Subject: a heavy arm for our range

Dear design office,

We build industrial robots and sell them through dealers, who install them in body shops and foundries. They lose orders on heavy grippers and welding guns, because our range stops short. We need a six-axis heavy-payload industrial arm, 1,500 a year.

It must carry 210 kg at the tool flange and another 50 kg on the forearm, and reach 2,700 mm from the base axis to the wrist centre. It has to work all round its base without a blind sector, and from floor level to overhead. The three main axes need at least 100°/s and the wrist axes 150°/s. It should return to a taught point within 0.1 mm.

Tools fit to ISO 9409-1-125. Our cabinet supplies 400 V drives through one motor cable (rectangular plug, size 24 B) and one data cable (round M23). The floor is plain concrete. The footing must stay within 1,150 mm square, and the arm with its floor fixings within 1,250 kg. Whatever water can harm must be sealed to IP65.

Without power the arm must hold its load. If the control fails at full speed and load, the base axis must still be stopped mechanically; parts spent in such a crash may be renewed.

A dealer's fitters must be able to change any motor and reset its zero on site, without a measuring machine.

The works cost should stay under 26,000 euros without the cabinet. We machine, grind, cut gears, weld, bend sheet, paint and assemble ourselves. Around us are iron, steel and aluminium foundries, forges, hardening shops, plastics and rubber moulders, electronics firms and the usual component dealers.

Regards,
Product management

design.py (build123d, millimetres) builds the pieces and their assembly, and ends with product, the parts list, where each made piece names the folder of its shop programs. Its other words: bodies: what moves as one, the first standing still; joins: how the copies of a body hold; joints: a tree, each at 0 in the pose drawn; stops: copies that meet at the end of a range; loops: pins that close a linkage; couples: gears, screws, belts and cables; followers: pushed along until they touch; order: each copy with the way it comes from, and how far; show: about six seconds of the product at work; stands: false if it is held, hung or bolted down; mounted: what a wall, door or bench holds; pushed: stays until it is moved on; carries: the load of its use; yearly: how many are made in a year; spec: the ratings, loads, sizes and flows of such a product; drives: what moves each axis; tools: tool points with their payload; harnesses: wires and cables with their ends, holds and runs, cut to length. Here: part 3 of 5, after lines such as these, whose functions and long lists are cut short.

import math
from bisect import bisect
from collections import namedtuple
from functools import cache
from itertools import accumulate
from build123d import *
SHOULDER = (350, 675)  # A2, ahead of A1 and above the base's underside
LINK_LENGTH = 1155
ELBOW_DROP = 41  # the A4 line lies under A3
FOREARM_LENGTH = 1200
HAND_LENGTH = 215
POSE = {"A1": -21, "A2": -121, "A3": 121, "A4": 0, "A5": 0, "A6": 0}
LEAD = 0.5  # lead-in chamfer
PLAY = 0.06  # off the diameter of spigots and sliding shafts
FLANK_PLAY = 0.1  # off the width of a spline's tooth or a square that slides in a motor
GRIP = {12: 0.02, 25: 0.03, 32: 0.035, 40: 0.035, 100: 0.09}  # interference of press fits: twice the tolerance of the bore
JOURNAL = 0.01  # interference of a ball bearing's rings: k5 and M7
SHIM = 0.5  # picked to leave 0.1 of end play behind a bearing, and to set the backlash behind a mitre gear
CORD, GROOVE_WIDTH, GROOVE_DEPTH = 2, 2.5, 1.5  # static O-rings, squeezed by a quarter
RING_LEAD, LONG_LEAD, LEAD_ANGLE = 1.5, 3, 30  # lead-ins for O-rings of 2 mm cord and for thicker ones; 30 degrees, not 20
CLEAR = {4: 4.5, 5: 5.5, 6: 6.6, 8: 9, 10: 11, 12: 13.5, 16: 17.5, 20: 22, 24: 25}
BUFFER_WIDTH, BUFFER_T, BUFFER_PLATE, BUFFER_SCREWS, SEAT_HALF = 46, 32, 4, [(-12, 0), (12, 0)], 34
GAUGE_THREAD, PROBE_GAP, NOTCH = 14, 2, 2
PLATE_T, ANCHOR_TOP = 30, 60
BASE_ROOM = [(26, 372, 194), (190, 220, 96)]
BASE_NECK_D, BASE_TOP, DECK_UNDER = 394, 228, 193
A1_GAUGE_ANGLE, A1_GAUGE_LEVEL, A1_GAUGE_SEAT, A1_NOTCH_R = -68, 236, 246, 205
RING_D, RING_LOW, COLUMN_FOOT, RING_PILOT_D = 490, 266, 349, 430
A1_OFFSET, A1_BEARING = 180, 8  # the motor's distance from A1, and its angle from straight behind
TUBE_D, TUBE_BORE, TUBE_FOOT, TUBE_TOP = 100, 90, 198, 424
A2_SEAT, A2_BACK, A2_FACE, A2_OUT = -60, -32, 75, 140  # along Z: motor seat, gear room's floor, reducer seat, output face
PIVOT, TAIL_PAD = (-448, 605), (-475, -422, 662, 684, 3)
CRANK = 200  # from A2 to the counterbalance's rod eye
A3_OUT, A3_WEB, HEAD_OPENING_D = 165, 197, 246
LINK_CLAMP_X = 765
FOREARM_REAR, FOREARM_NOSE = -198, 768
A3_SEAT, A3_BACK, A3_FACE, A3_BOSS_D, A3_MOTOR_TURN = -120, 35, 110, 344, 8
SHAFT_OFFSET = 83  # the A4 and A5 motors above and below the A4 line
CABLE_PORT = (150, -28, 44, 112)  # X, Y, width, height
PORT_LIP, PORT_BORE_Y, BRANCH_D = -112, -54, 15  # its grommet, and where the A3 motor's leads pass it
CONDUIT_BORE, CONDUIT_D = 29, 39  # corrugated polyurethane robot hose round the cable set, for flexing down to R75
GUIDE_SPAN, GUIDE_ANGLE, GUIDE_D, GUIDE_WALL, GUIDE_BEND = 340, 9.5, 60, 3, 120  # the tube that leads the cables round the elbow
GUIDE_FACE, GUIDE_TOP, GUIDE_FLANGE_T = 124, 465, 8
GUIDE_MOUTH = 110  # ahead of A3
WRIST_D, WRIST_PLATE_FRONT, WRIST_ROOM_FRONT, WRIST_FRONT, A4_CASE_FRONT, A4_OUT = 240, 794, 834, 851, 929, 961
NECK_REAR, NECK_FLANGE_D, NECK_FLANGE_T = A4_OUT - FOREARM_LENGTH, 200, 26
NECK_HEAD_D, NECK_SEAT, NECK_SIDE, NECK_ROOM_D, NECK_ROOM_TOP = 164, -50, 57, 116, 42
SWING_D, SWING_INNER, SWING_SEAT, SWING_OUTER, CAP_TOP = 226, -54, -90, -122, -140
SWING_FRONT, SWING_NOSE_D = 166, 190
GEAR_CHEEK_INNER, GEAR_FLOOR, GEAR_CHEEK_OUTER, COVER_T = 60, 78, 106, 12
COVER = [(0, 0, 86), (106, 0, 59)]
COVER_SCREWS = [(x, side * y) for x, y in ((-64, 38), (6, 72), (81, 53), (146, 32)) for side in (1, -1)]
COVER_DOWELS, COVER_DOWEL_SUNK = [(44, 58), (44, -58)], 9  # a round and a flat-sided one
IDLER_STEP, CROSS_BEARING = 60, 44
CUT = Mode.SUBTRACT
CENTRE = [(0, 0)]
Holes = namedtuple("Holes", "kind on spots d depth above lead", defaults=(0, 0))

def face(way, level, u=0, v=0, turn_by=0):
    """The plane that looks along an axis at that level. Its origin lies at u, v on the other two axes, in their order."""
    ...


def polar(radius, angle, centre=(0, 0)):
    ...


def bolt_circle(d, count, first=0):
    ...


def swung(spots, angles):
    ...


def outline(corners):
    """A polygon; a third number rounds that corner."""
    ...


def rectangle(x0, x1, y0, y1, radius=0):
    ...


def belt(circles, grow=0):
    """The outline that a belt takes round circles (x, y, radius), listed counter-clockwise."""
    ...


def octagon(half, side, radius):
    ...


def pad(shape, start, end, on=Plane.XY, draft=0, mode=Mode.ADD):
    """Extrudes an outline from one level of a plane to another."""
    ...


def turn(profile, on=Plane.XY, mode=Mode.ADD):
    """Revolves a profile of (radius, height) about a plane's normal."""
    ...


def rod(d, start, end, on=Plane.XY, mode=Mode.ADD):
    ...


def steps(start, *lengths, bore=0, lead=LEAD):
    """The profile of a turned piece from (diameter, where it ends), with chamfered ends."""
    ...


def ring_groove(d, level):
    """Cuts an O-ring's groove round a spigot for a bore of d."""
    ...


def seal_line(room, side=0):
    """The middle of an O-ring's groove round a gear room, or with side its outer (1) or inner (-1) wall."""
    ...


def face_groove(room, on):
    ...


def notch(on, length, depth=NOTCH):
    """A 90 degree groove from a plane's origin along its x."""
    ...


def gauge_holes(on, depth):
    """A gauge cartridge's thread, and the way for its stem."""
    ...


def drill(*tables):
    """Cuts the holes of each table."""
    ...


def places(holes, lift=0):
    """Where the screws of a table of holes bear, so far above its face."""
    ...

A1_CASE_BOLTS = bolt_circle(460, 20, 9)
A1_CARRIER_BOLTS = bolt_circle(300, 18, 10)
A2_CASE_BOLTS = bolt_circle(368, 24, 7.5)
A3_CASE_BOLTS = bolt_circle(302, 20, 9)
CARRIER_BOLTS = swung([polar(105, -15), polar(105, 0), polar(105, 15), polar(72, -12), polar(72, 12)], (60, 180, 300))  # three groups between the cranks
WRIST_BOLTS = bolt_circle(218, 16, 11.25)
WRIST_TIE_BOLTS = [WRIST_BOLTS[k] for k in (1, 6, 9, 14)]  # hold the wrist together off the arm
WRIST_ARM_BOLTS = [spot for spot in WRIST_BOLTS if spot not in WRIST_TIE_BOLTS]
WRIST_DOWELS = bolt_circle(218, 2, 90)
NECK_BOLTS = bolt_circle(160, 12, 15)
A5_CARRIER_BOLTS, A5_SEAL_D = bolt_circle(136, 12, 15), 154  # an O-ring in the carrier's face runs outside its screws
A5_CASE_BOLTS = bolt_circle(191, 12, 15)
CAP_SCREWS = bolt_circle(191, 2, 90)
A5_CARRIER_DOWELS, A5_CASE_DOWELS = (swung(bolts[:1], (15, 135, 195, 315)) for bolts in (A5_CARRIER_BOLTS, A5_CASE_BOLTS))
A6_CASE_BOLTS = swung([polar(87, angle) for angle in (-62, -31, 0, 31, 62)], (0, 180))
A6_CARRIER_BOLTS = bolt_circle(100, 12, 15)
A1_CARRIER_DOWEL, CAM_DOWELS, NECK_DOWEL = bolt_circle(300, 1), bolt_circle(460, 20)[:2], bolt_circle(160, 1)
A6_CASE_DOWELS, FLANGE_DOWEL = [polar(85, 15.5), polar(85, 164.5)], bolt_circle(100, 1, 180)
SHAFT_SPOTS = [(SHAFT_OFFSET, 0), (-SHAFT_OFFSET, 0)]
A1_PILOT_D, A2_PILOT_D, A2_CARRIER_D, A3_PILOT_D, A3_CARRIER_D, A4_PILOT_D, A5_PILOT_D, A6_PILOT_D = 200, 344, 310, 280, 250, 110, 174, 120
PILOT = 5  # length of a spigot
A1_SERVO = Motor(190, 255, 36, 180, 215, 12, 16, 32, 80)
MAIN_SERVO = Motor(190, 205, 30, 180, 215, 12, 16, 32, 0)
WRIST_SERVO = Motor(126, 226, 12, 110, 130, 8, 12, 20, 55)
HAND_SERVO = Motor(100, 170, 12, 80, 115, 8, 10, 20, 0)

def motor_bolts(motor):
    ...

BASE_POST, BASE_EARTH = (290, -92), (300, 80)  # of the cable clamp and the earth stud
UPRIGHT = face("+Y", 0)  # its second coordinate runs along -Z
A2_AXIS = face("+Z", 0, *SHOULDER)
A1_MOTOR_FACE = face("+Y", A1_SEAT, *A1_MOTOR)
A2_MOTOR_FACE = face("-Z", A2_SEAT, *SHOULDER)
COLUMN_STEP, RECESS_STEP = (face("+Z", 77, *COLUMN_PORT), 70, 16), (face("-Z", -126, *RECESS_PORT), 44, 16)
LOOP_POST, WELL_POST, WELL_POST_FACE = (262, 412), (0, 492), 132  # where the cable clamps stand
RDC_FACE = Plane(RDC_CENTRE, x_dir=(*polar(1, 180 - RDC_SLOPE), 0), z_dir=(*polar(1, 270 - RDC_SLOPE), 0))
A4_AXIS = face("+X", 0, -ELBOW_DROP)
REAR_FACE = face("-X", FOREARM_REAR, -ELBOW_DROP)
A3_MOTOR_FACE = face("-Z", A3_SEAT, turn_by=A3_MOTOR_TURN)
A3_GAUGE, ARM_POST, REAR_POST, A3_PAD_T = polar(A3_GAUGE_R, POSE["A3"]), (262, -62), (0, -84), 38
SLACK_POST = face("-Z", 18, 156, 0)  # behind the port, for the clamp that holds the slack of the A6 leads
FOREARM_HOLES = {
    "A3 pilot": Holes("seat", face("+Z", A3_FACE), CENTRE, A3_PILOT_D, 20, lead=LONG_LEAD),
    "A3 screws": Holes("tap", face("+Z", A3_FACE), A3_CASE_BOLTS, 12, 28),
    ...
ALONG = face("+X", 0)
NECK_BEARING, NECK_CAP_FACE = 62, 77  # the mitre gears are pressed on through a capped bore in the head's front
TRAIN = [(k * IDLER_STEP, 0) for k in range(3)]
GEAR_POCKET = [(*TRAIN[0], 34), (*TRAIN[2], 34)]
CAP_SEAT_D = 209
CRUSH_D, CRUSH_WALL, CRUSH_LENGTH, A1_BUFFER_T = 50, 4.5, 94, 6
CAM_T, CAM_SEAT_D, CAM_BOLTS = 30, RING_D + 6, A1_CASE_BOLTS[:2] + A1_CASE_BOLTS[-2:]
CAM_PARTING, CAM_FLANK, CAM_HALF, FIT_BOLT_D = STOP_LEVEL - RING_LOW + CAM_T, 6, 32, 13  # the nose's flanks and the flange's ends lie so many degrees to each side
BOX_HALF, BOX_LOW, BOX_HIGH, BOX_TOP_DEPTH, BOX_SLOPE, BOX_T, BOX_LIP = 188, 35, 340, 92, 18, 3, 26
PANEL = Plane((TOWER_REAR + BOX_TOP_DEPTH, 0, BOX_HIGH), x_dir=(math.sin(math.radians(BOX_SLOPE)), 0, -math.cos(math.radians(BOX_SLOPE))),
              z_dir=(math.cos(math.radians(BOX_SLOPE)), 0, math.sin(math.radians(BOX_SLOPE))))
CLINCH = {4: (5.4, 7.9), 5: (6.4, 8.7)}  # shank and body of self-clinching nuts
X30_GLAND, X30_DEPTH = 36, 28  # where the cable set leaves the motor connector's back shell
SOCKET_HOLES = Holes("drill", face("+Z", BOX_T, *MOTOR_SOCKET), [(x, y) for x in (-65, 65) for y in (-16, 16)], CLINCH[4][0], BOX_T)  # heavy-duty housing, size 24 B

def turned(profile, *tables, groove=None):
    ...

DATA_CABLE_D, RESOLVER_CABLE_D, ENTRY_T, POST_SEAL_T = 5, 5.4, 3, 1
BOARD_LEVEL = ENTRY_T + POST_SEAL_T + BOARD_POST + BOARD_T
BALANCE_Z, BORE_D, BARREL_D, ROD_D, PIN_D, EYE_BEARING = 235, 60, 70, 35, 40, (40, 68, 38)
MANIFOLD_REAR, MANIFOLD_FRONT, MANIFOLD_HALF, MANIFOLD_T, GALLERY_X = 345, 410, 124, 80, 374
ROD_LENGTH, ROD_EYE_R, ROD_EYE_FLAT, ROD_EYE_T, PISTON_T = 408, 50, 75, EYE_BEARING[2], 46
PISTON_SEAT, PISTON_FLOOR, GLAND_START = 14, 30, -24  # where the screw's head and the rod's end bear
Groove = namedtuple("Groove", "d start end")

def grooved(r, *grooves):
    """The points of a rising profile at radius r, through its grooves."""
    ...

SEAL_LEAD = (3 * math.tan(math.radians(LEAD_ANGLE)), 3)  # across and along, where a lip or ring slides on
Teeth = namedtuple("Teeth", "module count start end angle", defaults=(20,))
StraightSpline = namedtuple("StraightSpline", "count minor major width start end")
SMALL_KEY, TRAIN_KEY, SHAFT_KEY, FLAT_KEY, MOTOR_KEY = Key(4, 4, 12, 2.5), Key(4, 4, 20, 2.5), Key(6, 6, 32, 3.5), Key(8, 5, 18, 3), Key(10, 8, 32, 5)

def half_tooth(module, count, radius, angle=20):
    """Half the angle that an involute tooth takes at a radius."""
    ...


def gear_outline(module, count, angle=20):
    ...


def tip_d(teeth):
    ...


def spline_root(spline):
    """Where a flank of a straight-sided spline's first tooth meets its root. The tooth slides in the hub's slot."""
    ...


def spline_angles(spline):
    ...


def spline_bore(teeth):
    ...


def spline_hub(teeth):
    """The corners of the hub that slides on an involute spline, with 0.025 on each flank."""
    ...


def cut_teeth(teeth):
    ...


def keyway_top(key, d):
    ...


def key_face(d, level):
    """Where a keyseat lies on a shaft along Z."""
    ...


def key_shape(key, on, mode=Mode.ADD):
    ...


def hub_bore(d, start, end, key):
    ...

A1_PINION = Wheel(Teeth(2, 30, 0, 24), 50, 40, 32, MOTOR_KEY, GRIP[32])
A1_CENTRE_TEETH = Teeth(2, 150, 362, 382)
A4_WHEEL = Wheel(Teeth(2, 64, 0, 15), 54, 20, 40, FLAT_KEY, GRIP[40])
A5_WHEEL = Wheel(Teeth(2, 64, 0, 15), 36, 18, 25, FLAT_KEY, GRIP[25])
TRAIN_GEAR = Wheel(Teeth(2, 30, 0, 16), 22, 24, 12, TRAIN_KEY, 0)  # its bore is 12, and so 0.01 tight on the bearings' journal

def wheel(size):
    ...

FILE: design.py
def make_a4_wheel():
    return wheel(A4_WHEEL)

def make_a5_wheel():
    return wheel(A5_WHEEL)


# A shaft: its profile, its rows of teeth, and its keyseats as (key, diameter, level).
Shaft = namedtuple("Shaft", "profile teeth keyseats")
SUN_COUNT, CRANK_COUNT, CRANK_MODULE = 20, 70, 1.5
SPLINE = StraightSpline(6, 21, 25, 5, -38, -14)
INPUT_PILOT_D, INPUT_SHANK_D, INPUT_GROOVE = 15.96, 24.96, (22, 8.5, 15.5)  # it slides into the motor, whose set screw enters the groove


def input_shaft(sun_start, sun_end, seal=None):
    """From inside the motor, whose face is at 0, to the reducer's three crank gears. seal: where the track for a lip seal ends in its lead-in."""
    sun = Teeth(CRANK_MODULE, SUN_COUNT, sun_start, sun_end)
    shank = [(INPUT_SHANK_D, seal - 18), (35, seal), (25, sun.start)] if seal else [(INPUT_SHANK_D, sun.start)]
    profile = steps(-54, (INPUT_PILOT_D, SPLINE.start), (SPLINE.major - 0.4, SPLINE.end), (19, 0), (INPUT_SHANK_D, INPUT_GROOVE[1]), INPUT_GROOVE[::2], *shank, (tip_d(sun), sun.end), (20, sun.end + 2))
    if seal:
        k = profile.index((12.5, seal))
        profile[k:k + 1] = [(tip_d(sun) / 2, seal + SEAL_LEAD[1]), (12.5, seal + SEAL_LEAD[1])]
    return Shaft(profile, [sun], [])


A3_TRACK_END = A3_BACK - 2 - A3_SEAT
A2_PINION = input_shaft(A2_BACK + 5 - A2_SEAT, A2_BACK + 22 - A2_SEAT)
A3_PINION = input_shaft(A3_BACK + 14 - A3_SEAT, A3_BACK + 29 - A3_SEAT, A3_TRACK_END)
PINION_COUNT, PINION_WIDTH, PINION_END, PINION_NECK = 19, 17, 716, (14, FOREARM_NOSE - 4)
PINION_SPLINE = Teeth(1, 17, 726, 750, 25)


def wrist_pinion(start):
    """Its pointed end finds the connecting shaft's sleeve inside the forearm."""
    teeth = Teeth(A4_WHEEL.teeth.module, PINION_COUNT, start, start + PINION_WIDTH)
    body_steps = steps(PINION_SPLINE.start, (tip_d(PINION_SPLINE), PINION_SPLINE.end), PINION_NECK, (20 + JOURNAL, WRIST_PLATE_FRONT), (26, teeth.start), (tip_d(teeth), teeth.end), (26, WRIST_ROOM_FRONT),
                       (20 + JOURNAL, WRIST_ROOM_FRONT + 12))
    body_steps[5:6] = [(tip_d(PINION_SPLINE) / 2, PINION_NECK[1]), (body_steps[5][0], PINION_NECK[1] + 2)]
    point = [(4, PINION_END), (PINION_NECK[0] / 2, PINION_SPLINE.start - 3), (PINION_NECK[0] / 2, PINION_SPLINE.start), (tip_d(PINION_SPLINE) / 2, PINION_SPLINE.start)]
    return Shaft([*point, *body_steps[2:-1], (0, PINION_END)], [PINION_SPLINE, teeth], [])


A4_PINION, A5_PINION = wrist_pinion(WRIST_ROOM_FRONT - 2 - PINION_WIDTH), wrist_pinion(WRIST_PLATE_FRONT + 2)
# A connecting shaft is a tube with a slit hub, which two screws clamp on the motor's shaft, and a greased spline sleeve, which slides and tilts on the pinion. It whirls at 9700 rpm, and runs at 6900 at most.
DRIVE_D, DRIVE_WALL, DRIVE_SEAT_D, DRIVE_SPIGOT = 35, 1.5, 32.2, 12
COUPLING_BORE, COUPLING_SEAT, COUPLING_BODY, COUPLING_NOSE, COUPLING_SLIT = 20, 44, 54, (44, 18), (1.5, 36)
COUPLING_SCREWS, COUPLING_SCREW_SEAT, COUPLING_NOTCH = [(side * 15.5, COUPLING_NOSE[1] / 2) for side in (-1, 1)], 6, 10
COUPLING_HOLES = {
    "screws": Holes("blind", face("+X", COUPLING_SCREW_SEAT), COUPLING_SCREWS, CLEAR[5], COUPLING_SCREW_SEAT),
    "threads": Holes("through", face("+X", 0), COUPLING_SCREWS, 5, 18),
}
SLEEVE_BODY, SLEEVE_FUNNEL, SLEEVE_SPLINE_END = 40, 8, 30
DRIVE_START, DRIVE_END = FOREARM_REAR + WRIST_SERVO.reach - COUPLING_SEAT, PINION_SPLINE.end + SLEEVE_FUNNEL - 1
DRIVE_LENGTH, COUPLING_LENGTH, SLEEVE_LENGTH = DRIVE_END - DRIVE_START - COUPLING_BODY - SLEEVE_BODY, COUPLING_BODY + DRIVE_SPIGOT, SLEEVE_BODY + DRIVE_SPIGOT
DRIVE_SEATS = [Holes("flat", on, CENTRE, DRIVE_SEAT_D, DRIVE_SPIGOT + 2) for on in (face("-Z", 0), face("+Z", DRIVE_LENGTH))]
COUPLING = steps(0, COUPLING_NOSE, (36, COUPLING_BODY), (DRIVE_SEAT_D, COUPLING_LENGTH), bore=COUPLING_BORE)
SPLINE_SLEEVE = [*steps(0, (36, SLEEVE_BODY), (DRIVE_SEAT_D, SLEEVE_LENGTH))[:-2], (11, SLEEVE_LENGTH), (11, SLEEVE_SPLINE_END), (spline_bore(PINION_SPLINE) / 2, SLEEVE_SPLINE_END),
                 (spline_bore(PINION_SPLINE) / 2, SLEEVE_FUNNEL), (15, 0)]
# The two shafts in the neck are of ground h6 shafting, and measured back from the wrist centre.
# The inner one runs in the hollow one, on two needle bearings close behind its mitre gear, and is located between two thrust bearings. Its square end slides in the A6 motor, which comes off without it.
MITRE_BACK, THRUST_BEARING = 36, (12, 21, 5)
HOLLOW_BORE, HOLLOW_START, HOLLOW_END = 15.6, MITRE_BACK + SHIM + THRUST_BEARING[2], FOREARM_LENGTH - WRIST_PLATE_FRONT + 12
INNER_START, INNER_END = 19, FOREARM_LENGTH - FOREARM_NOSE + 24
MITRE_KEY_LEVEL = NECK_BEARING - SHIM - FLAT_KEY.length / 2
HOLLOW_SHAFT = Shaft(steps(HOLLOW_START, (25, HOLLOW_END), lead=0.4)[:-2] + [(HOLLOW_BORE / 2, HOLLOW_END), (HOLLOW_BORE / 2, HOLLOW_START)], [], [(FLAT_KEY, 25, MITRE_KEY_LEVEL), (FLAT_KEY, 25, HOLLOW_END - 22)])
NEEDLE_SPAN = 45
# The needle bearings' seats are 16 N6. The front one is ground wider, as the mitre gear's hub closes it to that.
NEEDLE_SEATS = [(16 - JOURNAL / 2, HOLLOW_START, NECK_BEARING), (16 - JOURNAL, NECK_BEARING, HOLLOW_START + NEEDLE_SPAN + 10)]  # diameter, from, to
INNER_SQUARE, INNER_SQUARE_START = 9, INNER_END - 19
INNER_FLAT = (INNER_SQUARE - FLANK_PLAY) / 2
CLIP_LEVEL = HOLLOW_END + THRUST_BEARING[2] + SHIM
CLIP_GROOVE = Groove(11.5, CLIP_LEVEL, CLIP_LEVEL + 1.1)  # DIN 471
INNER_SHAFT = Shaft([(0, INNER_START), (5.6, INNER_START), (6, INNER_START + 0.4), *grooved(6, CLIP_GROOVE), (6, INNER_END - 0.8), (5.6, INNER_END), (0, INNER_END)], [], [(SMALL_KEY, 12, 28)])
TRAIN_LOW = GEAR_FLOOR + 4
TRAIN_KEYSEAT = (TRAIN_KEY, 12, TRAIN_LOW + TRAIN_GEAR.hub_end / 2)
CROSS_SHAFT = Shaft(steps(INNER_START, (12 + JOURNAL, CROSS_BEARING + 8), (16, TRAIN_LOW), (12 + JOURNAL, GEAR_CHEEK_OUTER + 8)), [], [(SMALL_KEY, 12, 28), TRAIN_KEYSEAT])
IDLER_SHAFT = Shaft(steps(GEAR_FLOOR - 8, (12 + JOURNAL, GEAR_FLOOR), (16, TRAIN_LOW), (12 + JOURNAL, GEAR_CHEEK_OUTER + 8)), [], [TRAIN_KEYSEAT])
MITRE_SPACER = steps(MITRE_BACK + SHIM, (16, CROSS_BEARING), bore=12.2, lead=0.3)


def shaft(size):
    with BuildPart() as piece:
        turn(size.profile)
        for teeth in size.teeth:
            cut_teeth(teeth)
        for key, d, level in size.keyseats:
            key_shape(key, key_face(d, level), CUT)
    return piece.part


def splined(size):
    x, y = spline_root(SPLINE)
    gap = [(x, y), (SPLINE.major, y), *swung([(SPLINE.major, -y), (x, -y)], [360 / SPLINE.count])]
    with BuildPart() as pinion:
        add(shaft(size))
        for angle in spline_angles(SPLINE):
            pad(outline(swung(gap, [angle])), SPLINE.start, SPLINE.end, mode=CUT)
    return pinion.part


def make_a2_pinion():
    return splined(A2_PINION)


def make_a3_pinion():
    return splined(A3_PINION)


def make_a4_pinion():
    return shaft(A4_PINION)


def make_a5_pinion():
    return shaft(A5_PINION)


def make_connecting_shaft():
    return turned(steps(0, (DRIVE_D, DRIVE_LENGTH), bore=DRIVE_D - 2 * DRIVE_WALL, lead=0), *DRIVE_SEATS)


def make_hollow_shaft():
    with BuildPart() as piece:
        add(shaft(HOLLOW_SHAFT))
        for seat in NEEDLE_SEATS:
            rod(*seat, mode=CUT)
    return piece.part


def make_inner_shaft():
    with BuildPart() as inner:
        add(shaft(INNER_SHAFT))
        for angle in (0, 90, 180, 270):
            pad(rectangle(INNER_FLAT, 7, -7, 7), INNER_SQUARE_START, INNER_END, face("+Z", 0, turn_by=angle), mode=CUT)
    return inner.part


def make_cross_shaft():
    return shaft(CROSS_SHAFT)


def make_idler_shaft():
    return shaft(IDLER_SHAFT)


def make_coupling():
    with BuildPart() as coupling:
        turn(COUPLING)
        hub_bore(COUPLING_BORE, 0, COUPLING_LENGTH, SHAFT_KEY)
        pad(rectangle(-COUPLING_SLIT[0] / 2, COUPLING_SLIT[0] / 2, -25, 25), 0, COUPLING_SLIT[1], mode=CUT)
        for y, z in COUPLING_SCREWS:
            pad(belt([(y, z, COUPLING_NOTCH / 2), (2 * y, z, COUPLING_NOTCH / 2)]), COUPLING_SCREW_SEAT, 25, face("+X", 0), mode=CUT)
        drill(*COUPLING_HOLES.values())
    return coupling.part


def make_spline_sleeve():
    with BuildPart() as sleeve:
        turn(SPLINE_SLEEVE)
        pad(outline(spline_hub(PINION_SPLINE)), 0, SLEEVE_LENGTH, mode=CUT)
    return sleeve.part


def make_mitre_spacer():
    return turned(MITRE_SPACER)


# Mitre gears lie along +Z from their cones' apex. toe: the teeth's inner end as a share of the cone.
# They run at up to 13 m/s, and are bought from a gear maker as spiral pairs, hardened and lapped together. Their teeth are drawn straight
Mitre = namedtuple("Mitre", "module count toe hub shaft key grip")
LARGE_MITRE = Mitre(4, 18, 0.75, [(40, 60), (36, NECK_BEARING - SHIM)], 25, FLAT_KEY, GRIP[25])
SMALL_MITRE = Mitre(3, 15, 0.74, [(23, MITRE_BACK)], 12, SMALL_KEY, GRIP[12])


def back_cone(size, height, share=1):
    """Radius and level of a point so many modules above the pitch cone."""
    pitch, rise = size.module * size.count / 2, height * size.module * math.sqrt(0.5)
    return share * (pitch + rise), share * (pitch - rise)


def mitre_blank(size):
    front, heel = back_cone(size, -1.6, size.toe), back_cone(size, -2)
    return [(0, front[1]), front, back_cone(size, 1, size.toe), back_cone(size, 1), heel, *steps(heel[1], *size.hub, lead=0)[1:]]


def mitre_flank(size):
    """The root of the gap on +X, and foot, pitch and top point of its flank, from the spur gear that the back cone unrolls to."""
    count = size.count * math.sqrt(2)
    root_r, root_level = back_cone(size, -1.3)
    pitch, points = size.module * count / 2, [Vector(root_r, 0, root_level)]
    for height in (-1, 0, 1.3):
        radius = pitch + height * size.module
        along, across = polar(radius, 180 / count - half_tooth(size.module, count, radius))
        r, level = back_cone(size, (along - pitch) / size.module)
        points.append(Vector(r, across, level))
    return points


def mitre(size):
    root, *right = mitre_flank(size)
    left = [Vector(p.X, -p.Y, p.Z) for p in right]
    gap = Solid.make_loft([Wire([*(Edge.make_three_point_arc(*(p * share for p in arc)) for arc in (right, left, (left[0], root, right[0]))), Edge.make_line(right[2] * share, left[2] * share)])
                           for share in (size.toe - 0.06, 1.06)], ruled=True)
    with BuildPart() as gear:
        turn(mitre_blank(size))
        add([Rot(0, 0, (k + 0.5) * 360 / size.count) * gap for k in range(size.count)], mode=CUT)
        hub_bore(size.shaft - size.grip, mitre_blank(size)[0][1], size.hub[-1][1], size.key)
    return gear.part


# ================================================================ wrist plate and housing (Z along A4, from A3), covers, tool flange
WRIST_GEAR_ROOM = [(SHAFT_OFFSET, 0, 23), (0, 1, 68), (-SHAFT_OFFSET, 0, 23), (0, -1, 68)]
WRIST_PLATE_HOLES = {
    "pinion bearings": Holes("seat", face("+Z", WRIST_PLATE_FRONT), SHAFT_SPOTS, 42 - JOURNAL, 12),
    "pinion seals": Holes("seat", face("+Z", WRIST_PLATE_FRONT - 12), SHAFT_SPOTS, 35, 11),
    "pinion ways": Holes("flat", face("+Z", WRIST_PLATE_FRONT - 23), SHAFT_SPOTS, 28, 4),
    "hollow shaft bearing": Holes("seat", face("+Z", WRIST_PLATE_FRONT), CENTRE, 47 - JOURNAL, 12),
    "shaft way": Holes("flat", face("+Z", WRIST_PLATE_FRONT - 12), CENTRE, 40, 15),
    "arm screws": Holes("drill", face("+Z", WRIST_PLATE_FRONT), WRIST_ARM_BOLTS, CLEAR[10], WRIST_PLATE_FRONT - FOREARM_NOSE),
    "tie screws": Holes("through", face("+Z", WRIST_PLATE_FRONT), WRIST_TIE_BOLTS, 10, WRIST_PLATE_FRONT - FOREARM_NOSE),
    "dowels": Holes("ream", face("+Z", WRIST_PLATE_FRONT), WRIST_DOWELS, 8, WRIST_PLATE_FRONT - FOREARM_NOSE + 1),
    "motor pilot": Holes("seat", face("-Z", FOREARM_NOSE), CENTRE, HAND_SERVO.spigot, PILOT + 1, lead=RING_LEAD),
    "motor screws": Holes("tap", face("-Z", FOREARM_NOSE), motor_bolts(HAND_SERVO), 8, 17),
}
WRIST_PLUG_FACE = face("-X", 1 - WRIST_D / 2, 0, 823)
WRIST_HOUSING_HOLES = {
    "pinion bearings": Holes("seat", face("-Z", WRIST_ROOM_FRONT), SHAFT_SPOTS, 42 - JOURNAL, 12 + SHIM),
    "pinion reliefs": Holes("flat", face("-Z", WRIST_ROOM_FRONT + 12 + SHIM), SHAFT_SPOTS, 35, 1),
    "hub way": Holes("mill", face("-Z", WRIST_ROOM_FRONT), CENTRE, 60, 14),
    "screws": Holes("drill", face("-Z", WRIST_PLATE_FRONT), WRIST_BOLTS, CLEAR[10], WRIST_FRONT - WRIST_PLATE_FRONT),
    "dowels": Holes("ream", face("-Z", WRIST_PLATE_FRONT), WRIST_DOWELS, 8, 11),
    "reducer pilot": Holes("seat", face("+Z", WRIST_FRONT), CENTRE, A4_PILOT_D, PILOT + 1, lead=RING_LEAD),
    "plug seat": Holes("flat", WRIST_PLUG_FACE.offset(1), CENTRE, 26, 1),
    "oil plug": Holes("through", WRIST_PLUG_FACE, CENTRE, 18, 16),
}


def make_wrist_plate():
    with BuildPart() as plate:
        turn(steps(FOREARM_NOSE, (WRIST_D, WRIST_PLATE_FRONT)))
        face_groove(WRIST_GEAR_ROOM, face("+Z", WRIST_PLATE_FRONT))
        drill(*WRIST_PLATE_HOLES.values())
    return plate.part


def make_wrist_housing():
    with BuildPart() as housing:
        turn(steps(WRIST_PLATE_FRONT, (WRIST_D, WRIST_FRONT)))
        pad(belt(WRIST_GEAR_ROOM), WRIST_PLATE_FRONT, WRIST_ROOM_FRONT, mode=CUT)
        drill(*WRIST_HOUSING_HOLES.values())
    return housing.part


COVER_EDGE, COVER_SINK = 4, 5
COVER_HOLES = {
    "bearings": Holes("seat", face("-Z", 0), TRAIN, 28 - JOURNAL, 8 + SHIM),
    "dowels": Holes("ream", face("-Z", 0), COVER_DOWELS, 6, 8),
    "screws": Holes("drill", face("-Z", 0), COVER_SCREWS, CLEAR[6], COVER_T),
    "screw heads": Holes("flat", face("+Z", COVER_T), COVER_SCREWS, 12, COVER_SINK),
}


def make_side_cover():
    with BuildPart() as cover:
        pad(belt(COVER), 0, COVER_T)
        fillet(cover.edges().group_by(Axis.Z)[-1], COVER_EDGE)
        face_groove(GEAR_POCKET, face("-Z", 0))
        drill(*COVER_HOLES.values())
    return cover.part


CAP_H = SWING_OUTER - CAP_TOP
CAP_R = (CAP_SEAT_D - 0.2) / 2
SWING_CAP = [(0, CAP_H - 5), (88, CAP_H - 5), (88, -5 + LEAD), (88 + LEAD, -5), (CAP_R - LEAD, -5), (CAP_R, -5 + LEAD), (CAP_R, 0), (111.4, 0), (111.4, CAP_H, 16), (0, CAP_H)]
CAP_HOLES = Holes("tap", face("-Z", -5), CAP_SCREWS, 6, 14)  # its screws come from between the cheeks


def make_swing_cap():
    return turned(SWING_CAP, CAP_HOLES, groove=(CAP_SEAT_D, -PILOT / 2))


FLANGE_T, FLANGE_SINK = 20, 9
TOOL_FLANGE = steps(0, (160, FLANGE_T), bore=80, lead=1)  # ISO 9409-1-125-6-M10, with five more threads
FLANGE_GROOVE, FLANGE_MARK = (158, 12, 14), (face("+Z", FLANGE_T, 72), 9, 0.5)  # A6 is zeroed by this line, and one on its reducer
FLANGE_HOLES = {
    "tool screws": Holes("through", face("+Z", FLANGE_T), bolt_circle(125, 12)[1:], 10, FLANGE_T),
    "tool dowel": Holes("ream", face("+Z", FLANGE_T), bolt_circle(125, 12)[:1], 10, 12),
    "screw heads": Holes("flat", face("+Z", FLANGE_T), A6_CARRIER_BOLTS, 14, FLANGE_SINK),
    "screws": Holes("drill", face("+Z", FLANGE_T), A6_CARRIER_BOLTS, CLEAR[8], FLANGE_T),
    "dowel": Holes("ream", face("+Z", FLANGE_T), FLANGE_DOWEL, 6, FLANGE_T + 1),
}


def make_tool_flange():
    d, start, end = FLANGE_GROOVE
    with BuildPart() as flange:
        turn(TOOL_FLANGE)
        turn(steps(start, (d + 4, end), bore=d, lead=0), mode=CUT)
        drill(*FLANGE_HOLES.values())
        notch(*FLANGE_MARK)
    return flange.part


# ================================================================ bought: motors
AIR = 0.05  # radial play between the parts of a unit
# A motor's two sockets, power and resolver: the middle of the mouth, the way its plug comes out, its diameter.
A1_SOCKETS = [((-150, 22, 205), (0, 0, -1), 28), ((-122, -30, 222), (0, 0, -1), 24)]
A2_SOCKETS = [((10, 116, 150), (-1, 0, 0), 28), ((14, 114, 186), (-1, 0, 0), 24)]
A3_SOCKETS = [((-30, 134, 150), (1, 0, 0), 28), ((44, 114, 186), (1, 0, 0), 24)]
WRIST_SOCKETS = [((-16, 78, 160), (0, 0, -1), 21), ((14, 78, 184), (0, 0, -1), 21)]
HAND_SOCKETS = [((0, 18, 196), (0, 0, 1), 21), ((0, -18, 196), (0, 0, 1), 21)]
A1_SHAFT_HOLE = Holes("tap", face("-Z", -A1_SERVO.reach), CENTRE, 12, 28)  # DIN 332 D
HOLLOW_SHAFT_HOLE = Holes("through", face("+X", 21, 0, -12), CENTRE, 6, 9)


def rotor_steps(motor, air):
    """Front bearing, magnets, rear bearing, brake disc and resolver."""
    journal, drum, end = motor.shaft + 8 + 2 * air, 0.55 * motor.square + 20 * air, 20 * air
    return [(journal, 30 - end), (drum, motor.body - 70 + end), (journal, motor.body - 45 - end), (drum, motor.body - 37 + end), (journal, motor.body - 10 + end)]


def stator(motor, sockets):
    half, notch = motor.square / 2, motor_bolts(motor)[0][0] - motor.screw
    with BuildPart() as case:
        pad(octagon(half, half - 0.6 * motor.screw, 3), 0, motor.flange)
        pad(outline(swung([(half, -notch), (half, notch - 3), (notch + 5, notch), (notch, notch + 5)], (0, 90, 180, 270))), motor.flange, motor.body)
        pad(octagon(0.82 * half, 0.42 * half, 4), motor.body, motor.body + motor.cap)
        if motor is MAIN_SERVO:  # the plug over the shaft's end, where the brake can be turned through by hand
            turn(steps(motor.body + motor.cap - 1, (20, motor.body + motor.cap), bore=18, lead=0), mode=CUT)
            pad(hexagon(8), motor.body + motor.cap - 5, motor.body + motor.cap, mode=CUT)
        for seam in (0.55 * motor.body, 0.82 * motor.body):  # between winding, brake and resolver housings
            with BuildPart(mode=CUT):
                pad(rectangle(-half, half, -half, half), seam, seam + 1.5)
                pad(rectangle(1 - half, half - 1, 1 - half, half - 1), seam, seam + 1.5, mode=CUT)
        turn(steps(-PILOT, (motor.spigot - PLAY, 1)))
        ring_groove(motor.spigot, -PILOT / 2)
        for mouth, way, d in sockets:
            socket = Plane(mouth, z_dir=way)
            rod(d, -40 if way[2] < 1 else -16, 0, socket)
            if way[2] < 1:  # an elbow on a neck
                elbow = socket.from_local_coords((0, 0, -26))
                outward = Vector(0, 1, 0) if mouth[1] > half else Vector(-1, 0, 0)
                rod(d - 2, half - 2 - elbow.dot(outward), 0, Plane(elbow, z_dir=outward))
        turn(steps(-PILOT, *rotor_steps(motor, AIR), lead=0), mode=CUT)
        drill(Holes("drill", face("+Z", motor.flange), motor_bolts(motor), CLEAR[motor.screw], motor.flange))
    return case.part


def rotor(motor):
    with BuildPart() as core:
        turn(steps(-PILOT, *rotor_steps(motor, 0), lead=0))
        if motor is A1_SERVO:
            turn(steps(-motor.reach, (motor.shaft, A1_PINION.hub_end - motor.reach), (motor.shaft + 8, 0)))
            key_shape(MOTOR_KEY, key_face(motor.shaft, 20 - motor.reach))
            drill(A1_SHAFT_HOLE)
        elif motor is WRIST_SERVO:
            turn(steps(-motor.reach, (motor.shaft, COUPLING_SEAT - motor.reach), (motor.shaft + 6, 0)))
            key_shape(SHAFT_KEY, key_face(motor.shaft, 21 - motor.reach))
        elif motor is MAIN_SERVO:  # hollow shaft with an inner spline
            turn(steps(-19, (42, -PILOT - 1), (motor.shaft + 8, 0)))
            turn(steps(-19, (25, -SPLINE.end), (16, 54), lead=0), mode=CUT)
            drill(HOLLOW_SHAFT_HOLE)
            rod(SPLINE.minor, -SPLINE.end, 1 - SPLINE.start, mode=CUT)
            for angle in spline_angles(SPLINE):
                pad(rectangle(0, SPLINE.major / 2, -SPLINE.width / 2, SPLINE.width / 2), -SPLINE.end, 1 - SPLINE.start, face("+Z", 0, turn_by=angle), mode=CUT)
        else:  # hollow shaft with an inner square
            drill(Holes("seat", face("-Z", -PILOT), CENTRE, 12.5, 13))
            pad(outline(bolt_circle(INNER_SQUARE * math.sqrt(2), 4, 45)), 8, 26, mode=CUT)
    return core.part


# ================================================================ bought: cycloidal reducers. Each carries its joint in two angular-contact bearings, drawn as a collar
A1_CARRIER_HOLES = Holes("tap", face("-Z", BASE_TOP), A1_CARRIER_BOLTS, 16, 30)
A1_GAUGE_LUG = face("+Z", 0, turn_by=180 + A1_GAUGE_ANGLE + POSE["A1"])
A1_GAUGE_HOLES = gauge_holes(Plane(A1_GAUGE_LUG.location * face("+X", A1_GAUGE_SEAT, 0, A1_GAUGE_LEVEL).location), 39)
A4_GAUGE_LEVEL, A4_GAUGE_SEAT, A4_NOTCH_R = 919, WRIST_D / 2 - 6, 85
A4_GAUGE_HOLES = gauge_holes(face("-X", -A4_GAUGE_SEAT, 0, A4_GAUGE_LEVEL), 32)
# Seat at 0, output toward +Z: flange and its thickness, pilot and its length, output diameter and level, rear end, case bolts, pins in the ring.
Reducer = namedtuple("Reducer", "flange_d flange pilot_d pilot carrier_d out rear bolts pins")
A2_REDUCER = Reducer(395, 30, A2_PILOT_D, 22, A2_CARRIER_D, A2_OUT - A2_FACE, -82, A2_CASE_BOLTS, 76)
A3_REDUCER = Reducer(325, 26, A3_PILOT_D, 18, A3_CARRIER_D, A3_OUT - A3_FACE, -43, A3_CASE_BOLTS, 72)
CRANK_RADIUS, CRANK_ANGLES = CRANK_MODULE * (SUN_COUNT + CRANK_COUNT) / 2, (0, 120, 240)
A4_CARRIER_HOLES = Holes("tap", face("+Z", A4_OUT), NECK_BOLTS, 10, 24)
A6_OUT = HAND_LENGTH - FLANGE_T
A6_CARRIER_HOLES = Holes("tap", face("+Z", A6_OUT), A6_CARRIER_BOLTS, 8, 16)
A4_SCREW_SEAT, A5_FLANGE, A5_SCREW_SEAT, A5_REAR, A6_SCREW_SEAT = A4_CASE_FRONT - 11, SWING_SEAT - 17, NECK_SEAT - 65, NECK_SEAT - 82, SWING_FRONT + 18
A5_CASE_RING = SWING_INNER - 12


def a1_case():
    with BuildPart() as case:
        turn([(200 + AIR, 241), (212, 241), (212, RING_LOW), (RING_D / 2, RING_LOW), (RING_D / 2, COLUMN_FOOT), ((RING_PILOT_D - PLAY) / 2, COLUMN_FOOT), ((RING_PILOT_D - PLAY) / 2, COLUMN_FOOT + 7),
              (200 + AIR, COLUMN_FOOT + 7), (200 + AIR, 325 + AIR), (213, 325 + AIR), (213, 280 - AIR), (200 + AIR, 280 - AIR)])
        for spot in bolt_circle(RING_D + 10, 20)[11:]:  # scallops between the screws on the link arm's side
            rod(42, RING_LOW, 303, face("+Z", 0, *spot), CUT)
        with BuildPart():  # and a skirt over their heads on the other
            turn(steps(238, (RING_D, RING_LOW), bore=RING_D - 9, lead=0))
            pad(rectangle(-150, 185, 0, 260), 230, 270, mode=Mode.INTERSECT)
        ring_groove(RING_PILOT_D, COLUMN_FOOT + PILOT / 2)
        pad(rectangle(A1_NOTCH_R + 3, A1_GAUGE_SEAT, -10, 10), A1_GAUGE_LEVEL - 9, RING_LOW, A1_GAUGE_LUG)
        pad(hexagon(14), -1, 5, face("-X", -212, 0, 252))  # its drain plug
        drill(Holes("drill", face("+Z", COLUMN_FOOT), A1_CASE_BOLTS[2:-2], CLEAR[12], COLUMN_FOOT - RING_LOW), Holes("ream", face("+Z", COLUMN_FOOT), CAM_BOLTS, FIT_BOLT_D, COLUMN_FOOT - RING_LOW),
              Holes("ream", face("+Z", RING_LOW + 25), CAM_DOWELS, 16, 25), *A1_GAUGE_HOLES.values())
    return case.part


def rim_face(radius, angle, level):
    """On a cylinder about Z; its x runs along Z."""
    return Plane((*polar(radius, angle), level), x_dir=(0, 0, 1), z_dir=(*polar(1, angle), 0))


def a1_carrier():
    with BuildPart() as carrier:
        turn(steps(BASE_TOP - PILOT, (A1_PILOT_D - PLAY, BASE_TOP), (2 * A1_NOTCH_R, 240), (400, 280), (424, 325), (400, 347), bore=130 + 2 * AIR))
        ring_groove(A1_PILOT_D, BASE_TOP - PILOT / 2)
        drill(A1_CARRIER_HOLES, Holes("flat", face("+Z", 340 + AIR), CENTRE, 162, 24 + 2 * AIR), Holes("ream", face("-Z", BASE_TOP), A1_CARRIER_DOWEL, 10, 14))
        notch(rim_face(A1_NOTCH_R, A1_GAUGE_ANGLE, A1_GAUGE_LEVEL - 4), 9)
    return carrier.part


def a1_centre_gear():
    with BuildPart() as gear:
        turn(steps(300, (130, 316), (160, 340), (130, A1_CENTRE_TEETH.start), lead=0))
        pad(gear_outline(*A1_CENTRE_TEETH[:2]), *A1_CENTRE_TEETH[2:4])
        rod(TUBE_D + 8, 300, A1_CENTRE_TEETH.end, mode=CUT)
    return gear.part


def carrier_steps(size, air):
    inner = size.pilot_d - 44 + 2 * air
    return [(inner, -12 - air), (inner + 24, 20 + air), (inner, size.out - 24 - 20 * air), (size.carrier_d - PLAY + 20 * air, size.out)]


def carrier_holes(size):
    return Holes("tap", face("+Z", size.out), CARRIER_BOLTS, 16, 32)


def reducer_case(size):
    pilot = size.pilot_d - PLAY
    with BuildPart() as case:
        turn(steps(size.rear, (size.pilot_d - 22, -size.pilot), (pilot, -12), (size.pilot_d - 4.8, -8), (pilot, 0), (size.flange_d, size.flange), (size.carrier_d + 28, size.out - 8)))
        turn(steps(size.rear, *carrier_steps(size, AIR), lead=0), mode=CUT)
        drill(Holes("drill", face("+Z", size.flange), size.bolts, CLEAR[12], size.flange))
    return case.part


def reducer_carrier(size):
    rear = face("-Z", size.rear)
    return turned(steps(size.rear, *carrier_steps(size, 0)), carrier_holes(size), Holes("flat", rear, [polar(CRANK_RADIUS, angle) for angle in CRANK_ANGLES], 36 + 2 * AIR, 80))


def crank():
    """A crankshaft with its spur gear; the carrier's rear face is at 0."""
    with BuildPart() as piece:
        pad(gear_outline(CRANK_MODULE, CRANK_COUNT), -18, -1.5)
        turn(steps(-1.5, (44, 0), (36, 79), lead=0))
    return piece.part


def a4_case():
    front, r = face("+Z", A4_CASE_FRONT), WRIST_D / 2
    return turned([(20 + AIR, WRIST_FRONT - PILOT), ((A4_PILOT_D - PLAY) / 2, WRIST_FRONT - PILOT), ((A4_PILOT_D - PLAY) / 2, WRIST_FRONT), (r, WRIST_FRONT), (r, 891), (r - 1, 892), (r, 893),
                   (r, A4_CASE_FRONT, 2), (85 + AIR, A4_CASE_FRONT), (85 + AIR, 910 + AIR), (96, 910 + AIR), (96, 864 - AIR), (20 + AIR, 864 - AIR)],
                  Holes("flat", front, WRIST_BOLTS, 17, A4_CASE_FRONT - A4_SCREW_SEAT), Holes("drill", front, WRIST_BOLTS, CLEAR[10], A4_CASE_FRONT - WRIST_FRONT),
                  Holes("flat", A4_GAUGE_HOLES["gauge"].on.offset(7), CENTRE, 17, 7), *A4_GAUGE_HOLES.values(), groove=(A4_PILOT_D, WRIST_FRONT - PILOT / 2))


def a4_carrier():
    with BuildPart() as carrier:
        turn(steps(864, (190, 910), (2 * A4_NOTCH_R, A4_CASE_FRONT + 1), (NECK_FLANGE_D + 2, 940), (NECK_FLANGE_D - 1, 942), (NECK_FLANGE_D + 2, A4_OUT), (A4_PILOT_D - PLAY, A4_OUT + PILOT), bore=41))
        ring_groove(A4_PILOT_D, A4_OUT + PILOT / 2)
        drill(A4_CARRIER_HOLES, Holes("ream", face("+Z", A4_OUT), NECK_DOWEL, 10, 14))
        notch(rim_face(A4_NOTCH_R, 180, A4_GAUGE_LEVEL - 4), 10)
    return carrier.part


def keyed_input(profile, key, d, level):
    with BuildPart() as piece:
        turn(profile)
        key_shape(key, key_face(d, level))
    return piece.part


def a5_case():
    pilot = (A5_PILOT_D - PLAY) / 2
    return turned([(80 + AIR, A5_REAR + 5), (16 + AIR, A5_REAR + 5), (16 + AIR, A5_REAR), (86, A5_REAR), (86, A5_FLANGE), (103, A5_FLANGE), (103, SWING_SEAT), (pilot, SWING_SEAT), (pilot, -57), (80 + AIR, -57),
                   (80 + AIR, -72 + AIR), (84, -72 + AIR), (84, -102 - AIR), (80 + AIR, -102 - AIR)],
                  Holes("drill", face("-Z", A5_FLANGE), A5_CASE_BOLTS, CLEAR[8], SWING_SEAT - A5_FLANGE), Holes("drill", face("-Z", A5_FLANGE), CAP_SCREWS, CLEAR[6], SWING_SEAT - A5_FLANGE),
                  Holes("drill", face("-Z", A5_REAR), A5_CARRIER_BOLTS, 18, 5), Holes("ream", face("+Z", SWING_SEAT), A5_CASE_DOWELS, 8, 14), groove=(A5_PILOT_D, A5_CASE_RING))


def a5_carrier():
    pilot = (NECK_ROOM_D - PLAY) / 2
    with BuildPart() as carrier:
        turn([(16 + AIR, A5_SCREW_SEAT), (80, A5_SCREW_SEAT), (80, -102), (83, -102), (83, -72), (80, -72), (80, NECK_SEAT), (pilot, NECK_SEAT), (pilot, NECK_SEAT + PILOT), (40, NECK_SEAT + PILOT),
              (40, -64), (16 + AIR, -64)])
        turn(steps(NECK_SEAT - GROOVE_DEPTH, (A5_SEAL_D + GROOVE_WIDTH, NECK_SEAT), bore=A5_SEAL_D - GROOVE_WIDTH, lead=0), mode=CUT)
        drill(Holes("drill", face("-Z", A5_SCREW_SEAT), A5_CARRIER_BOLTS, CLEAR[10], NECK_SEAT - A5_SCREW_SEAT), Holes("ream", face("+Z", NECK_SEAT), A5_CARRIER_DOWELS, 10, 14))
    return carrier.part


def a6_case():
    pilot, r, lip = (A6_PILOT_D - PLAY) / 2, SWING_NOSE_D / 2, HAND_LENGTH - 9
    with BuildPart() as case:
        turn([(10 + AIR, SWING_FRONT - 7), (pilot, SWING_FRONT - 7), (pilot, SWING_FRONT), (r, SWING_FRONT), (r, SWING_FRONT + 20, 20), (84, lip), (80.5, lip), (80.5, A6_OUT - 1), (66 + AIR, A6_OUT - 1),
              (66 + AIR, 186 + AIR), (75, 186 + AIR), (75, 170 - AIR), (10 + AIR, 170 - AIR)])
        ring_groove(A6_PILOT_D, SWING_FRONT - PILOT / 2)
        drill(Holes("flat", face("+Z", lip), A6_CASE_BOLTS, 11, lip - A6_SCREW_SEAT), Holes("drill", face("+Z", lip), A6_CASE_BOLTS, CLEAR[6], lip - SWING_FRONT),
              Holes("ream", face("-Z", SWING_FRONT), [(x, -y) for x, y in A6_CASE_DOWELS], 10, 14))
        notch(face("+Z", lip, 78), 8, FLANGE_MARK[2])
    return case.part


def a6_carrier():
    return turned(steps(170, (148, 186), (132, A6_OUT), (80 - PLAY, A6_OUT + 10)), A6_CARRIER_HOLES, Holes("flat", face("-Z", 170), CENTRE, 21, 21), Holes("ream", face("+Z", A6_OUT), FLANGE_DOWEL, 6, 9))


# ================================================================ bought: standard parts
HEAD_D = {4: 7, 5: 8.5, 6: 10, 8: 13, 10: 16, 12: 18, 16: 24, 20: 30}

HEX_KEY = {4: 3, 5: 4, 6: 5, 8: 6, 10: 8, 12: 10, 16: 14, 20: 17}
BEARINGS = {"6001": (12, 28, 8), "6004": (20, 42, 12), "6005": (25, 47, 12)}


def hexagon(across_flats):
    return outline(bolt_circle(across_flats / math.cos(math.radians(30)), 6))


def socket_head(profile, key, top, depth):
    with BuildPart() as screw:
        turn(profile)
        pad(hexagon(key), top - depth, top, mode=CUT)
    return screw.part


@cache
def cap_screw(d, length):
    return socket_head(steps(-length, (d, 0), (HEAD_D[d], d)), HEX_KEY[d], d, 0.55 * d)


def set_screw(d, length):
    return socket_head(steps(-length, (d, 0)), d / 2 - (d > 12), 0, min(0.6 * d, length / 2))


def clinch_nut(d):
    return turned(steps(-0.9, (CLINCH[d][0], 0), (CLINCH[d][1], 2), bore=d, lead=0))


def hex_headed(across_flats, height, profile=None, bore=0, bore_depth=0):
    with BuildPart() as piece:
        pad(hexagon(across_flats), 0, height)
        if profile:
            turn(profile)
        if bore:
            rod(bore, height - (bore_depth or height), height, mode=CUT)
    return piece.part


@cache
def keyed_shim(d, outside, key):
    with BuildPart() as shim:
        add(ring(d + 0.1, outside, SHIM))
        pad(rectangle(0, keyway_top(key, d), -key.width / 2 - 0.1, key.width / 2 + 0.1), 0, SHIM, mode=CUT)
    return shim.part


def ring(bore, outside, width):
    return turned(steps(0, (outside, width), bore=bore, lead=0))


def bearing_rings(bore, outside, width, inset=0):
    """Inner ring with its raceway, and outer ring with the rolling parts, drawn as a collar."""
    shoulder, rim = round(bore + 0.32 * (outside - bore), 1), round(outside - 0.3 * (outside - bore), 1)
    track, low, high = shoulder - 2, width / 4, width * 3 / 4
    with BuildPart() as outer:
        turn(steps(inset, (outside, width - inset), bore=shoulder + 2 * AIR, lead=0.3))
        turn(steps(low + AIR, (rim, high - AIR), bore=track + 2 * AIR, lead=0))
        drill(*(Holes("flat", side, CENTRE, rim, 0.5) for side in (face("-Z", inset), face("+Z", width - inset))))
    return turned(steps(0, (shoulder, low), (track, high), (shoulder, width), bore=bore, lead=0.3)), outer.part


@cache
def o_ring(bore, cord):
    with BuildPart() as seal:
        Torus((bore + cord) / 2, cord / 2)
    return seal.part


def lip_seal(bore, outside, width):
    """A U-ring whose lips point up, toward the oil."""
    inner, outer, middle = bore / 2, outside / 2, (bore + outside) / 4
    return turned([(inner, 0), (outer, 0), (outer, width), (outer - 1.2, width), (middle, width / 2), (inner + 1.2, width), (inner, width)])


def spigot_ring(d):
    return o_ring(d - 2 * GROOVE_DEPTH, CORD)


def face_ring(room):
    """An O-ring as it lies on the floor of its groove round a gear room."""
    line = Pos(0, 0, CORD / 2 - GROOVE_DEPTH) * seal_line(room).outer_wire()
    with BuildPart() as seal:
        with BuildSketch(Plane(line @ 0, z_dir=line % 0)):
            Circle(CORD / 2)
        sweep(path=line)
    return seal.part


def plug_buffer():
    """Polyurethane round a steel disc; its ribbed stem is pushed into a tube's end."""
    return turned(steps(-10, (CRUSH_D - 2 * CRUSH_WALL + 0.6, 0), (CRUSH_D, A1_BUFFER_T), lead=1))


def block_buffer(stop):
    """Polyurethane, bonded to a steel plate that two sunk screws hold."""
    with BuildPart() as block:
        pad(rectangle(-BUFFER_WIDTH / 2, BUFFER_WIDTH / 2, (stop.low - stop.high) / 2, (stop.high - stop.low) / 2, 3), 0, BUFFER_T)
        drill(Holes("flat", face("+Z", BUFFER_T), BUFFER_SCREWS, 11, BUFFER_T - BUFFER_PLATE), Holes("drill", face("+Z", BUFFER_T), BUFFER_SCREWS, CLEAR[6], BUFFER_T))
    return block.part


def circlip(d):
    with BuildPart() as clip:
        turn(steps(0, (d + 3.2, 1), bore=d, lead=0))
        pad(rectangle(0, d, -0.8, 0.8), 0, 1, mode=CUT)
    return clip.part


def flat_sided_pin(d, length, shank_d, shank):
    """Its shank is p6. Above that it bears only across the line to the round pin, which runs along X."""
    tip, waist = 0.6 * d, 0.35 * d
    with BuildPart() as pin:
        turn(steps(0, (shank_d, shank), (d, length)))
        for side in (1, -1):
            pad(outline([(0, tip), (side * waist, 0), (0, -tip), (side * tip, -tip), (side * tip, tip)]), shank, length, mode=CUT)
    return pin.part


# Each reducer is centred by its spigot, so its dowels are spring pins, which yield to the errors of their holes and have no play. Diameter, length and wall
SPRING_PINS = {"Clocking dowel": (10, 24, 2), "A5 case dowel": (8, 24, 1.5), "Flange dowel": (6, 20, 1.2)}


def spring_pin(d, length, wall):
    """ISO 8752, as its hole closes it; free, it is 0.5 larger."""
    with BuildPart() as pin:
        turn(steps(0, (d, length), bore=d - 2 * wall))
        pad(rectangle(0, d, -0.5, 0.5), 0, length, mode=CUT)
    return pin.part


def grommet(d, length, bore):
    """It is pushed into a hole of d, up to its lip."""
    return turned(steps(-length, (d + 0.8, 0), (d + 6, 3), bore=bore, lead=1))


def port_grommet():
    x, y, width, height = CABLE_PORT
    ends = [(x, y + side * (height - width) / 2, width / 2) for side in (-1, 1)]
    with BuildPart() as plug:
        pad(belt(ends, 1), PORT_LIP, PORT_LIP + 14)
        pad(belt(ends, 3), PORT_LIP, PORT_LIP - 2)
        rod(BRANCH_D, PORT_LIP - 2, PORT_LIP + 14, face("+Z", 0, x, PORT_BORE_Y), CUT)
    return plug.part


def cable_gland():
    """M12x1.5, IP68, with an O-ring under its hexagon. Its cap squeezes a rubber insert round a cable of 3 to 6.5."""
    with BuildPart() as gland:
        add(hex_headed(15, 3.5, [(0, -8), (6, -8), (6, 5.5), (8.4, 5.5), (8.4, 16.5), (6, 22), (0, 22)]))
        turn(steps(-8, (7, 10), (RESOLVER_CABLE_D, 18), (7, 22), lead=0), mode=CUT)
    return gland.part


def gauge_cartridge(length):
    """Probe, stem, thread and hexagon, and the cap in whose place the gauge screws on."""
    return hex_headed(14, 5, steps(-length, (3, 4 - length), (8, -GAUGE_THREAD), (10, 4), (13, 13)))


def accumulator():
    with BuildPart() as vessel:
        add(hex_headed(30, 16, steps(-14, (18, 4), (28, 30), bore=8)))
        turn([(0, 22), (24, 22), (60, 50, 48), (60, 96), (61, 97), (61, 103), (60, 104), (60, 150, 48), (26, 176), (22, 176), (22, 186), (12, 186), (12, 202, 3), (0, 202)])
        turn([(0, 0), (4, 0), (4, 28), (22, 28), (54, 53, 42), (54, 147, 42), (24, 170), (0, 170)], mode=CUT)
    return vessel.part


def cable_clamp(bore, stand, male=False):
    """A lined two-piece clamp on a hexagon post; the cables run along X."""
    with BuildPart() as clamp:
        pad(hexagon(19), 0, stand - bore / 2 - 2)
        turn(steps(-12, (bore + 14, 12), bore=bore, lead=2), face("+X", 0, 0, stand))
        rod(10, -16, 0) if male else rod(10, 0, 18, mode=CUT)
    return clamp.part


def motor_connector():
    """Bulkhead housing with its insert in a sealed back shell, and the hood of the cabinet's cable on it."""
    with BuildPart() as connector:
        pad(rectangle(-70, 70, -21.5, 21.5, 3), 0, 4)
        pad(rectangle(-55, 55, -17, 17, 2), -18, 0)
        turn(steps(-X30_DEPTH, (34, -17), lead=1), face("+Z", 0, X30_GLAND))
        pad(rectangle(-58, 58, -20, 20, 4), 4, 28)
        pad(outline([(-60, 28), (60, 28), (60, 104, 8), (-56, 104, 14)]), -22, 22, Plane.XZ)
        turn(steps(58, (40, 74), (46, 104), (36, 112), lead=2), face("+X", 0, 0, 78))
        drill(SOCKET_HOLES._replace(kind="drill", on=face("+Z", 4), d=CLEAR[4], depth=4))
    return connector.part


def data_connector():
    """Round bulkhead socket, with the angled plug of the cabinet's cable on it."""
    with BuildPart() as connector:
        turn(steps(-BOX_T - 14, (20, 0), (30, 12), (27, 42), lead=1))
        turn(steps(-30, (24, 70), (20, 112), lead=3), face("+X", 0, 0, 26))
    return connector.part


# ================================================================ where the links stand
ON_BASE = Pos(0, 0, PLATE_T)
ON_COLUMN = ON_BASE * Rot(0, 0, -POSE["A1"]) * Plane((0, 0, 0), x_dir=(-1, 0, 0), z_dir=(0, 1, 0)).location
ON_LINK = ON_COLUMN * Pos(*SHOULDER) * Rot(0, 0, -POSE["A2"])
ON_ARM = ON_LINK * Pos(LINK_LENGTH, 0) * Rot(0, 0, -POSE["A3"])
ON_NECK = ON_ARM * Pos(FOREARM_LENGTH, -ELBOW_DROP)
ON_RING, ON_A2, ON_A3 = ON_COLUMN * UPRIGHT.location, ON_COLUMN * A2_AXIS.offset(A2_FACE).location, ON_ARM * Pos(0, 0, A3_FACE)
ON_A4, ON_A6 = ON_ARM * A4_AXIS.location, ON_NECK * ALONG.location
ON_PANEL, ON_RDC = ON_BASE * PANEL.location, ON_COLUMN * RDC_FACE.location
ON_BOARD = ON_RDC * Pos(0, 0, BOARD_LEVEL) * Rot(180, 0, 0)
A2_CARRIER, A3_CARRIER = ON_LINK * Pos(0, 0, A2_FACE), ON_LINK * Pos(LINK_LENGTH, 0, A3_FACE)
MOTORS = [ON_COLUMN * A1_MOTOR_FACE.location, ON_COLUMN * A2_MOTOR_FACE.location, ON_ARM * A3_MOTOR_FACE.location,
          *(ON_ARM * REAR_FACE.location * Pos(*spot) for spot in SHAFT_SPOTS), ON_A4 * face("-Z", FOREARM_NOSE).location]
FLIP = Rot(180, 0, 0)


def rod_eye(a2):
    return polar(CRANK, 90 - a2, SHOULDER)


BALANCE_LENGTH = math.dist(PIVOT, rod_eye(POSE["A2"]))
ON_CYLINDER = ON_COLUMN * Plane((*PIVOT, BALANCE_Z), x_dir=Vector(rod_eye(POSE["A2"])) - Vector(PIVOT), z_dir=(0, 0, 1)).location
ON_BARREL, ON_EYE = ON_CYLINDER * ALONG.location, ON_CYLINDER * Pos(BALANCE_LENGTH, 0)
ROD_START = BALANCE_LENGTH - ROD_EYE_FLAT - ROD_LENGTH
ON_PISTON, ON_GLAND = ON_BARREL * Pos(0, 0, ROD_START - PISTON_FLOOR), ON_BARREL * Pos(0, 0, MANIFOLD_FRONT)

# Shafts are turned so that each tooth meets a gap.
A1_SHAFT = MOTORS[0] * Rot(0, 0, A1_BEARING + 180 / A1_PINION.teeth.count)
A2_SHAFT, A3_SHAFT = ON_LINK * Pos(0, 0, A2_SEAT), ON_LINK * Pos(LINK_LENGTH, 0, A3_SEAT)
CRANKS = [Pos(*polar(CRANK_RADIUS, angle)) * Rot(0, 0, angle + 180 + (180 + angle * SUN_COUNT) / CRANK_COUNT) for angle in CRANK_ANGLES]
DRIVES = [ON_A4 * Pos(*spot) * Rot(0, 0, angle + 180 / PINION_COUNT) for spot, angle in zip(SHAFT_SPOTS, (180, 0))]
A5_SHAFT = ON_NECK * Plane((0, 0, 0), x_dir=(0, 0, -1), z_dir=(-1, 0, 0)).location
A5_INPUT = ON_NECK * Plane((0, 0, 0), x_dir=(-1, 0, 0), z_dir=(0, 0, -1)).location * Rot(0, 0, 180 / LARGE_MITRE.count)
A6_SHAFT = A5_SHAFT * Rot(0, 0, 180)
A6_INPUT = ON_NECK * Plane((*TRAIN[2], 0), x_dir=(0, 0, -1), z_dir=(1, 0, 0)).location
TRAIN_SHAFTS = [ON_NECK * Pos(*spot) * Rot(0, 0, k % 2 * 180 / TRAIN_GEAR.teeth.count) for k, spot in enumerate(TRAIN)]
CROSS_SHAFTS = TRAIN_SHAFTS[::2]
A4_WHEEL_AT = WRIST_ROOM_FRONT - 18

# Cable clamps: bore, height of the middle, and place
BASE_CLAMP = (32, 100, ON_BASE * face("+Z", BASE_ROOM[0][0], *BASE_POST, 180).location)
WELL_CLAMP = (32, WELL_POST_FACE - 40, ON_COLUMN * face("-Z", WELL_POST_FACE - 40, *WELL_POST, -90).location)
LOOP_CLAMP = (CONDUIT_D, 195, ON_COLUMN * face("+Z", A2_FACE, *LOOP_POST, 40).location)
LINK_CLAMP = (CONDUIT_D, 55, ON_LINK * face("+Z", 170, LINK_CLAMP_X).location)
ARM_CLAMP = (27, 55, ON_ARM * face("-Z", A3_FACE - 30, *ARM_POST, 180).location)
REAR_CLAMP = (BRANCH_D, 37, ON_ARM * face("+Z", A3_SEAT + A3_PAD_T, *REAR_POST, 180).location)
SLACK_CLAMP = (12, 82, ON_ARM * SLACK_POST.location)
ON_REAR_GROMMET = ON_ARM * places(FOREARM_HOLES["rear cable way"])[0]
ON_COLUMN_GROMMET, ON_RECESS_GROMMET = ON_COLUMN * COLUMN_STEP[0].location, ON_COLUMN * RECESS_STEP[0].location
ON_GUIDE = ON_ARM * Rot(0, 0, GUIDE_ANGLE)
ON_GUIDE_GROMMET = ON_GUIDE * face("-X", GUIDE_MOUTH, 0, GUIDE_TOP).location


def up(level):
    return Pos(0, 0, level)


def key_places(keyseats, *frames):
    return [frame * key_face(d, level).location for frame in frames for _, d, level in keyseats]


def loose_key(key):
    with BuildPart() as piece:
        key_shape(key, Plane.XY)
    return piece.part
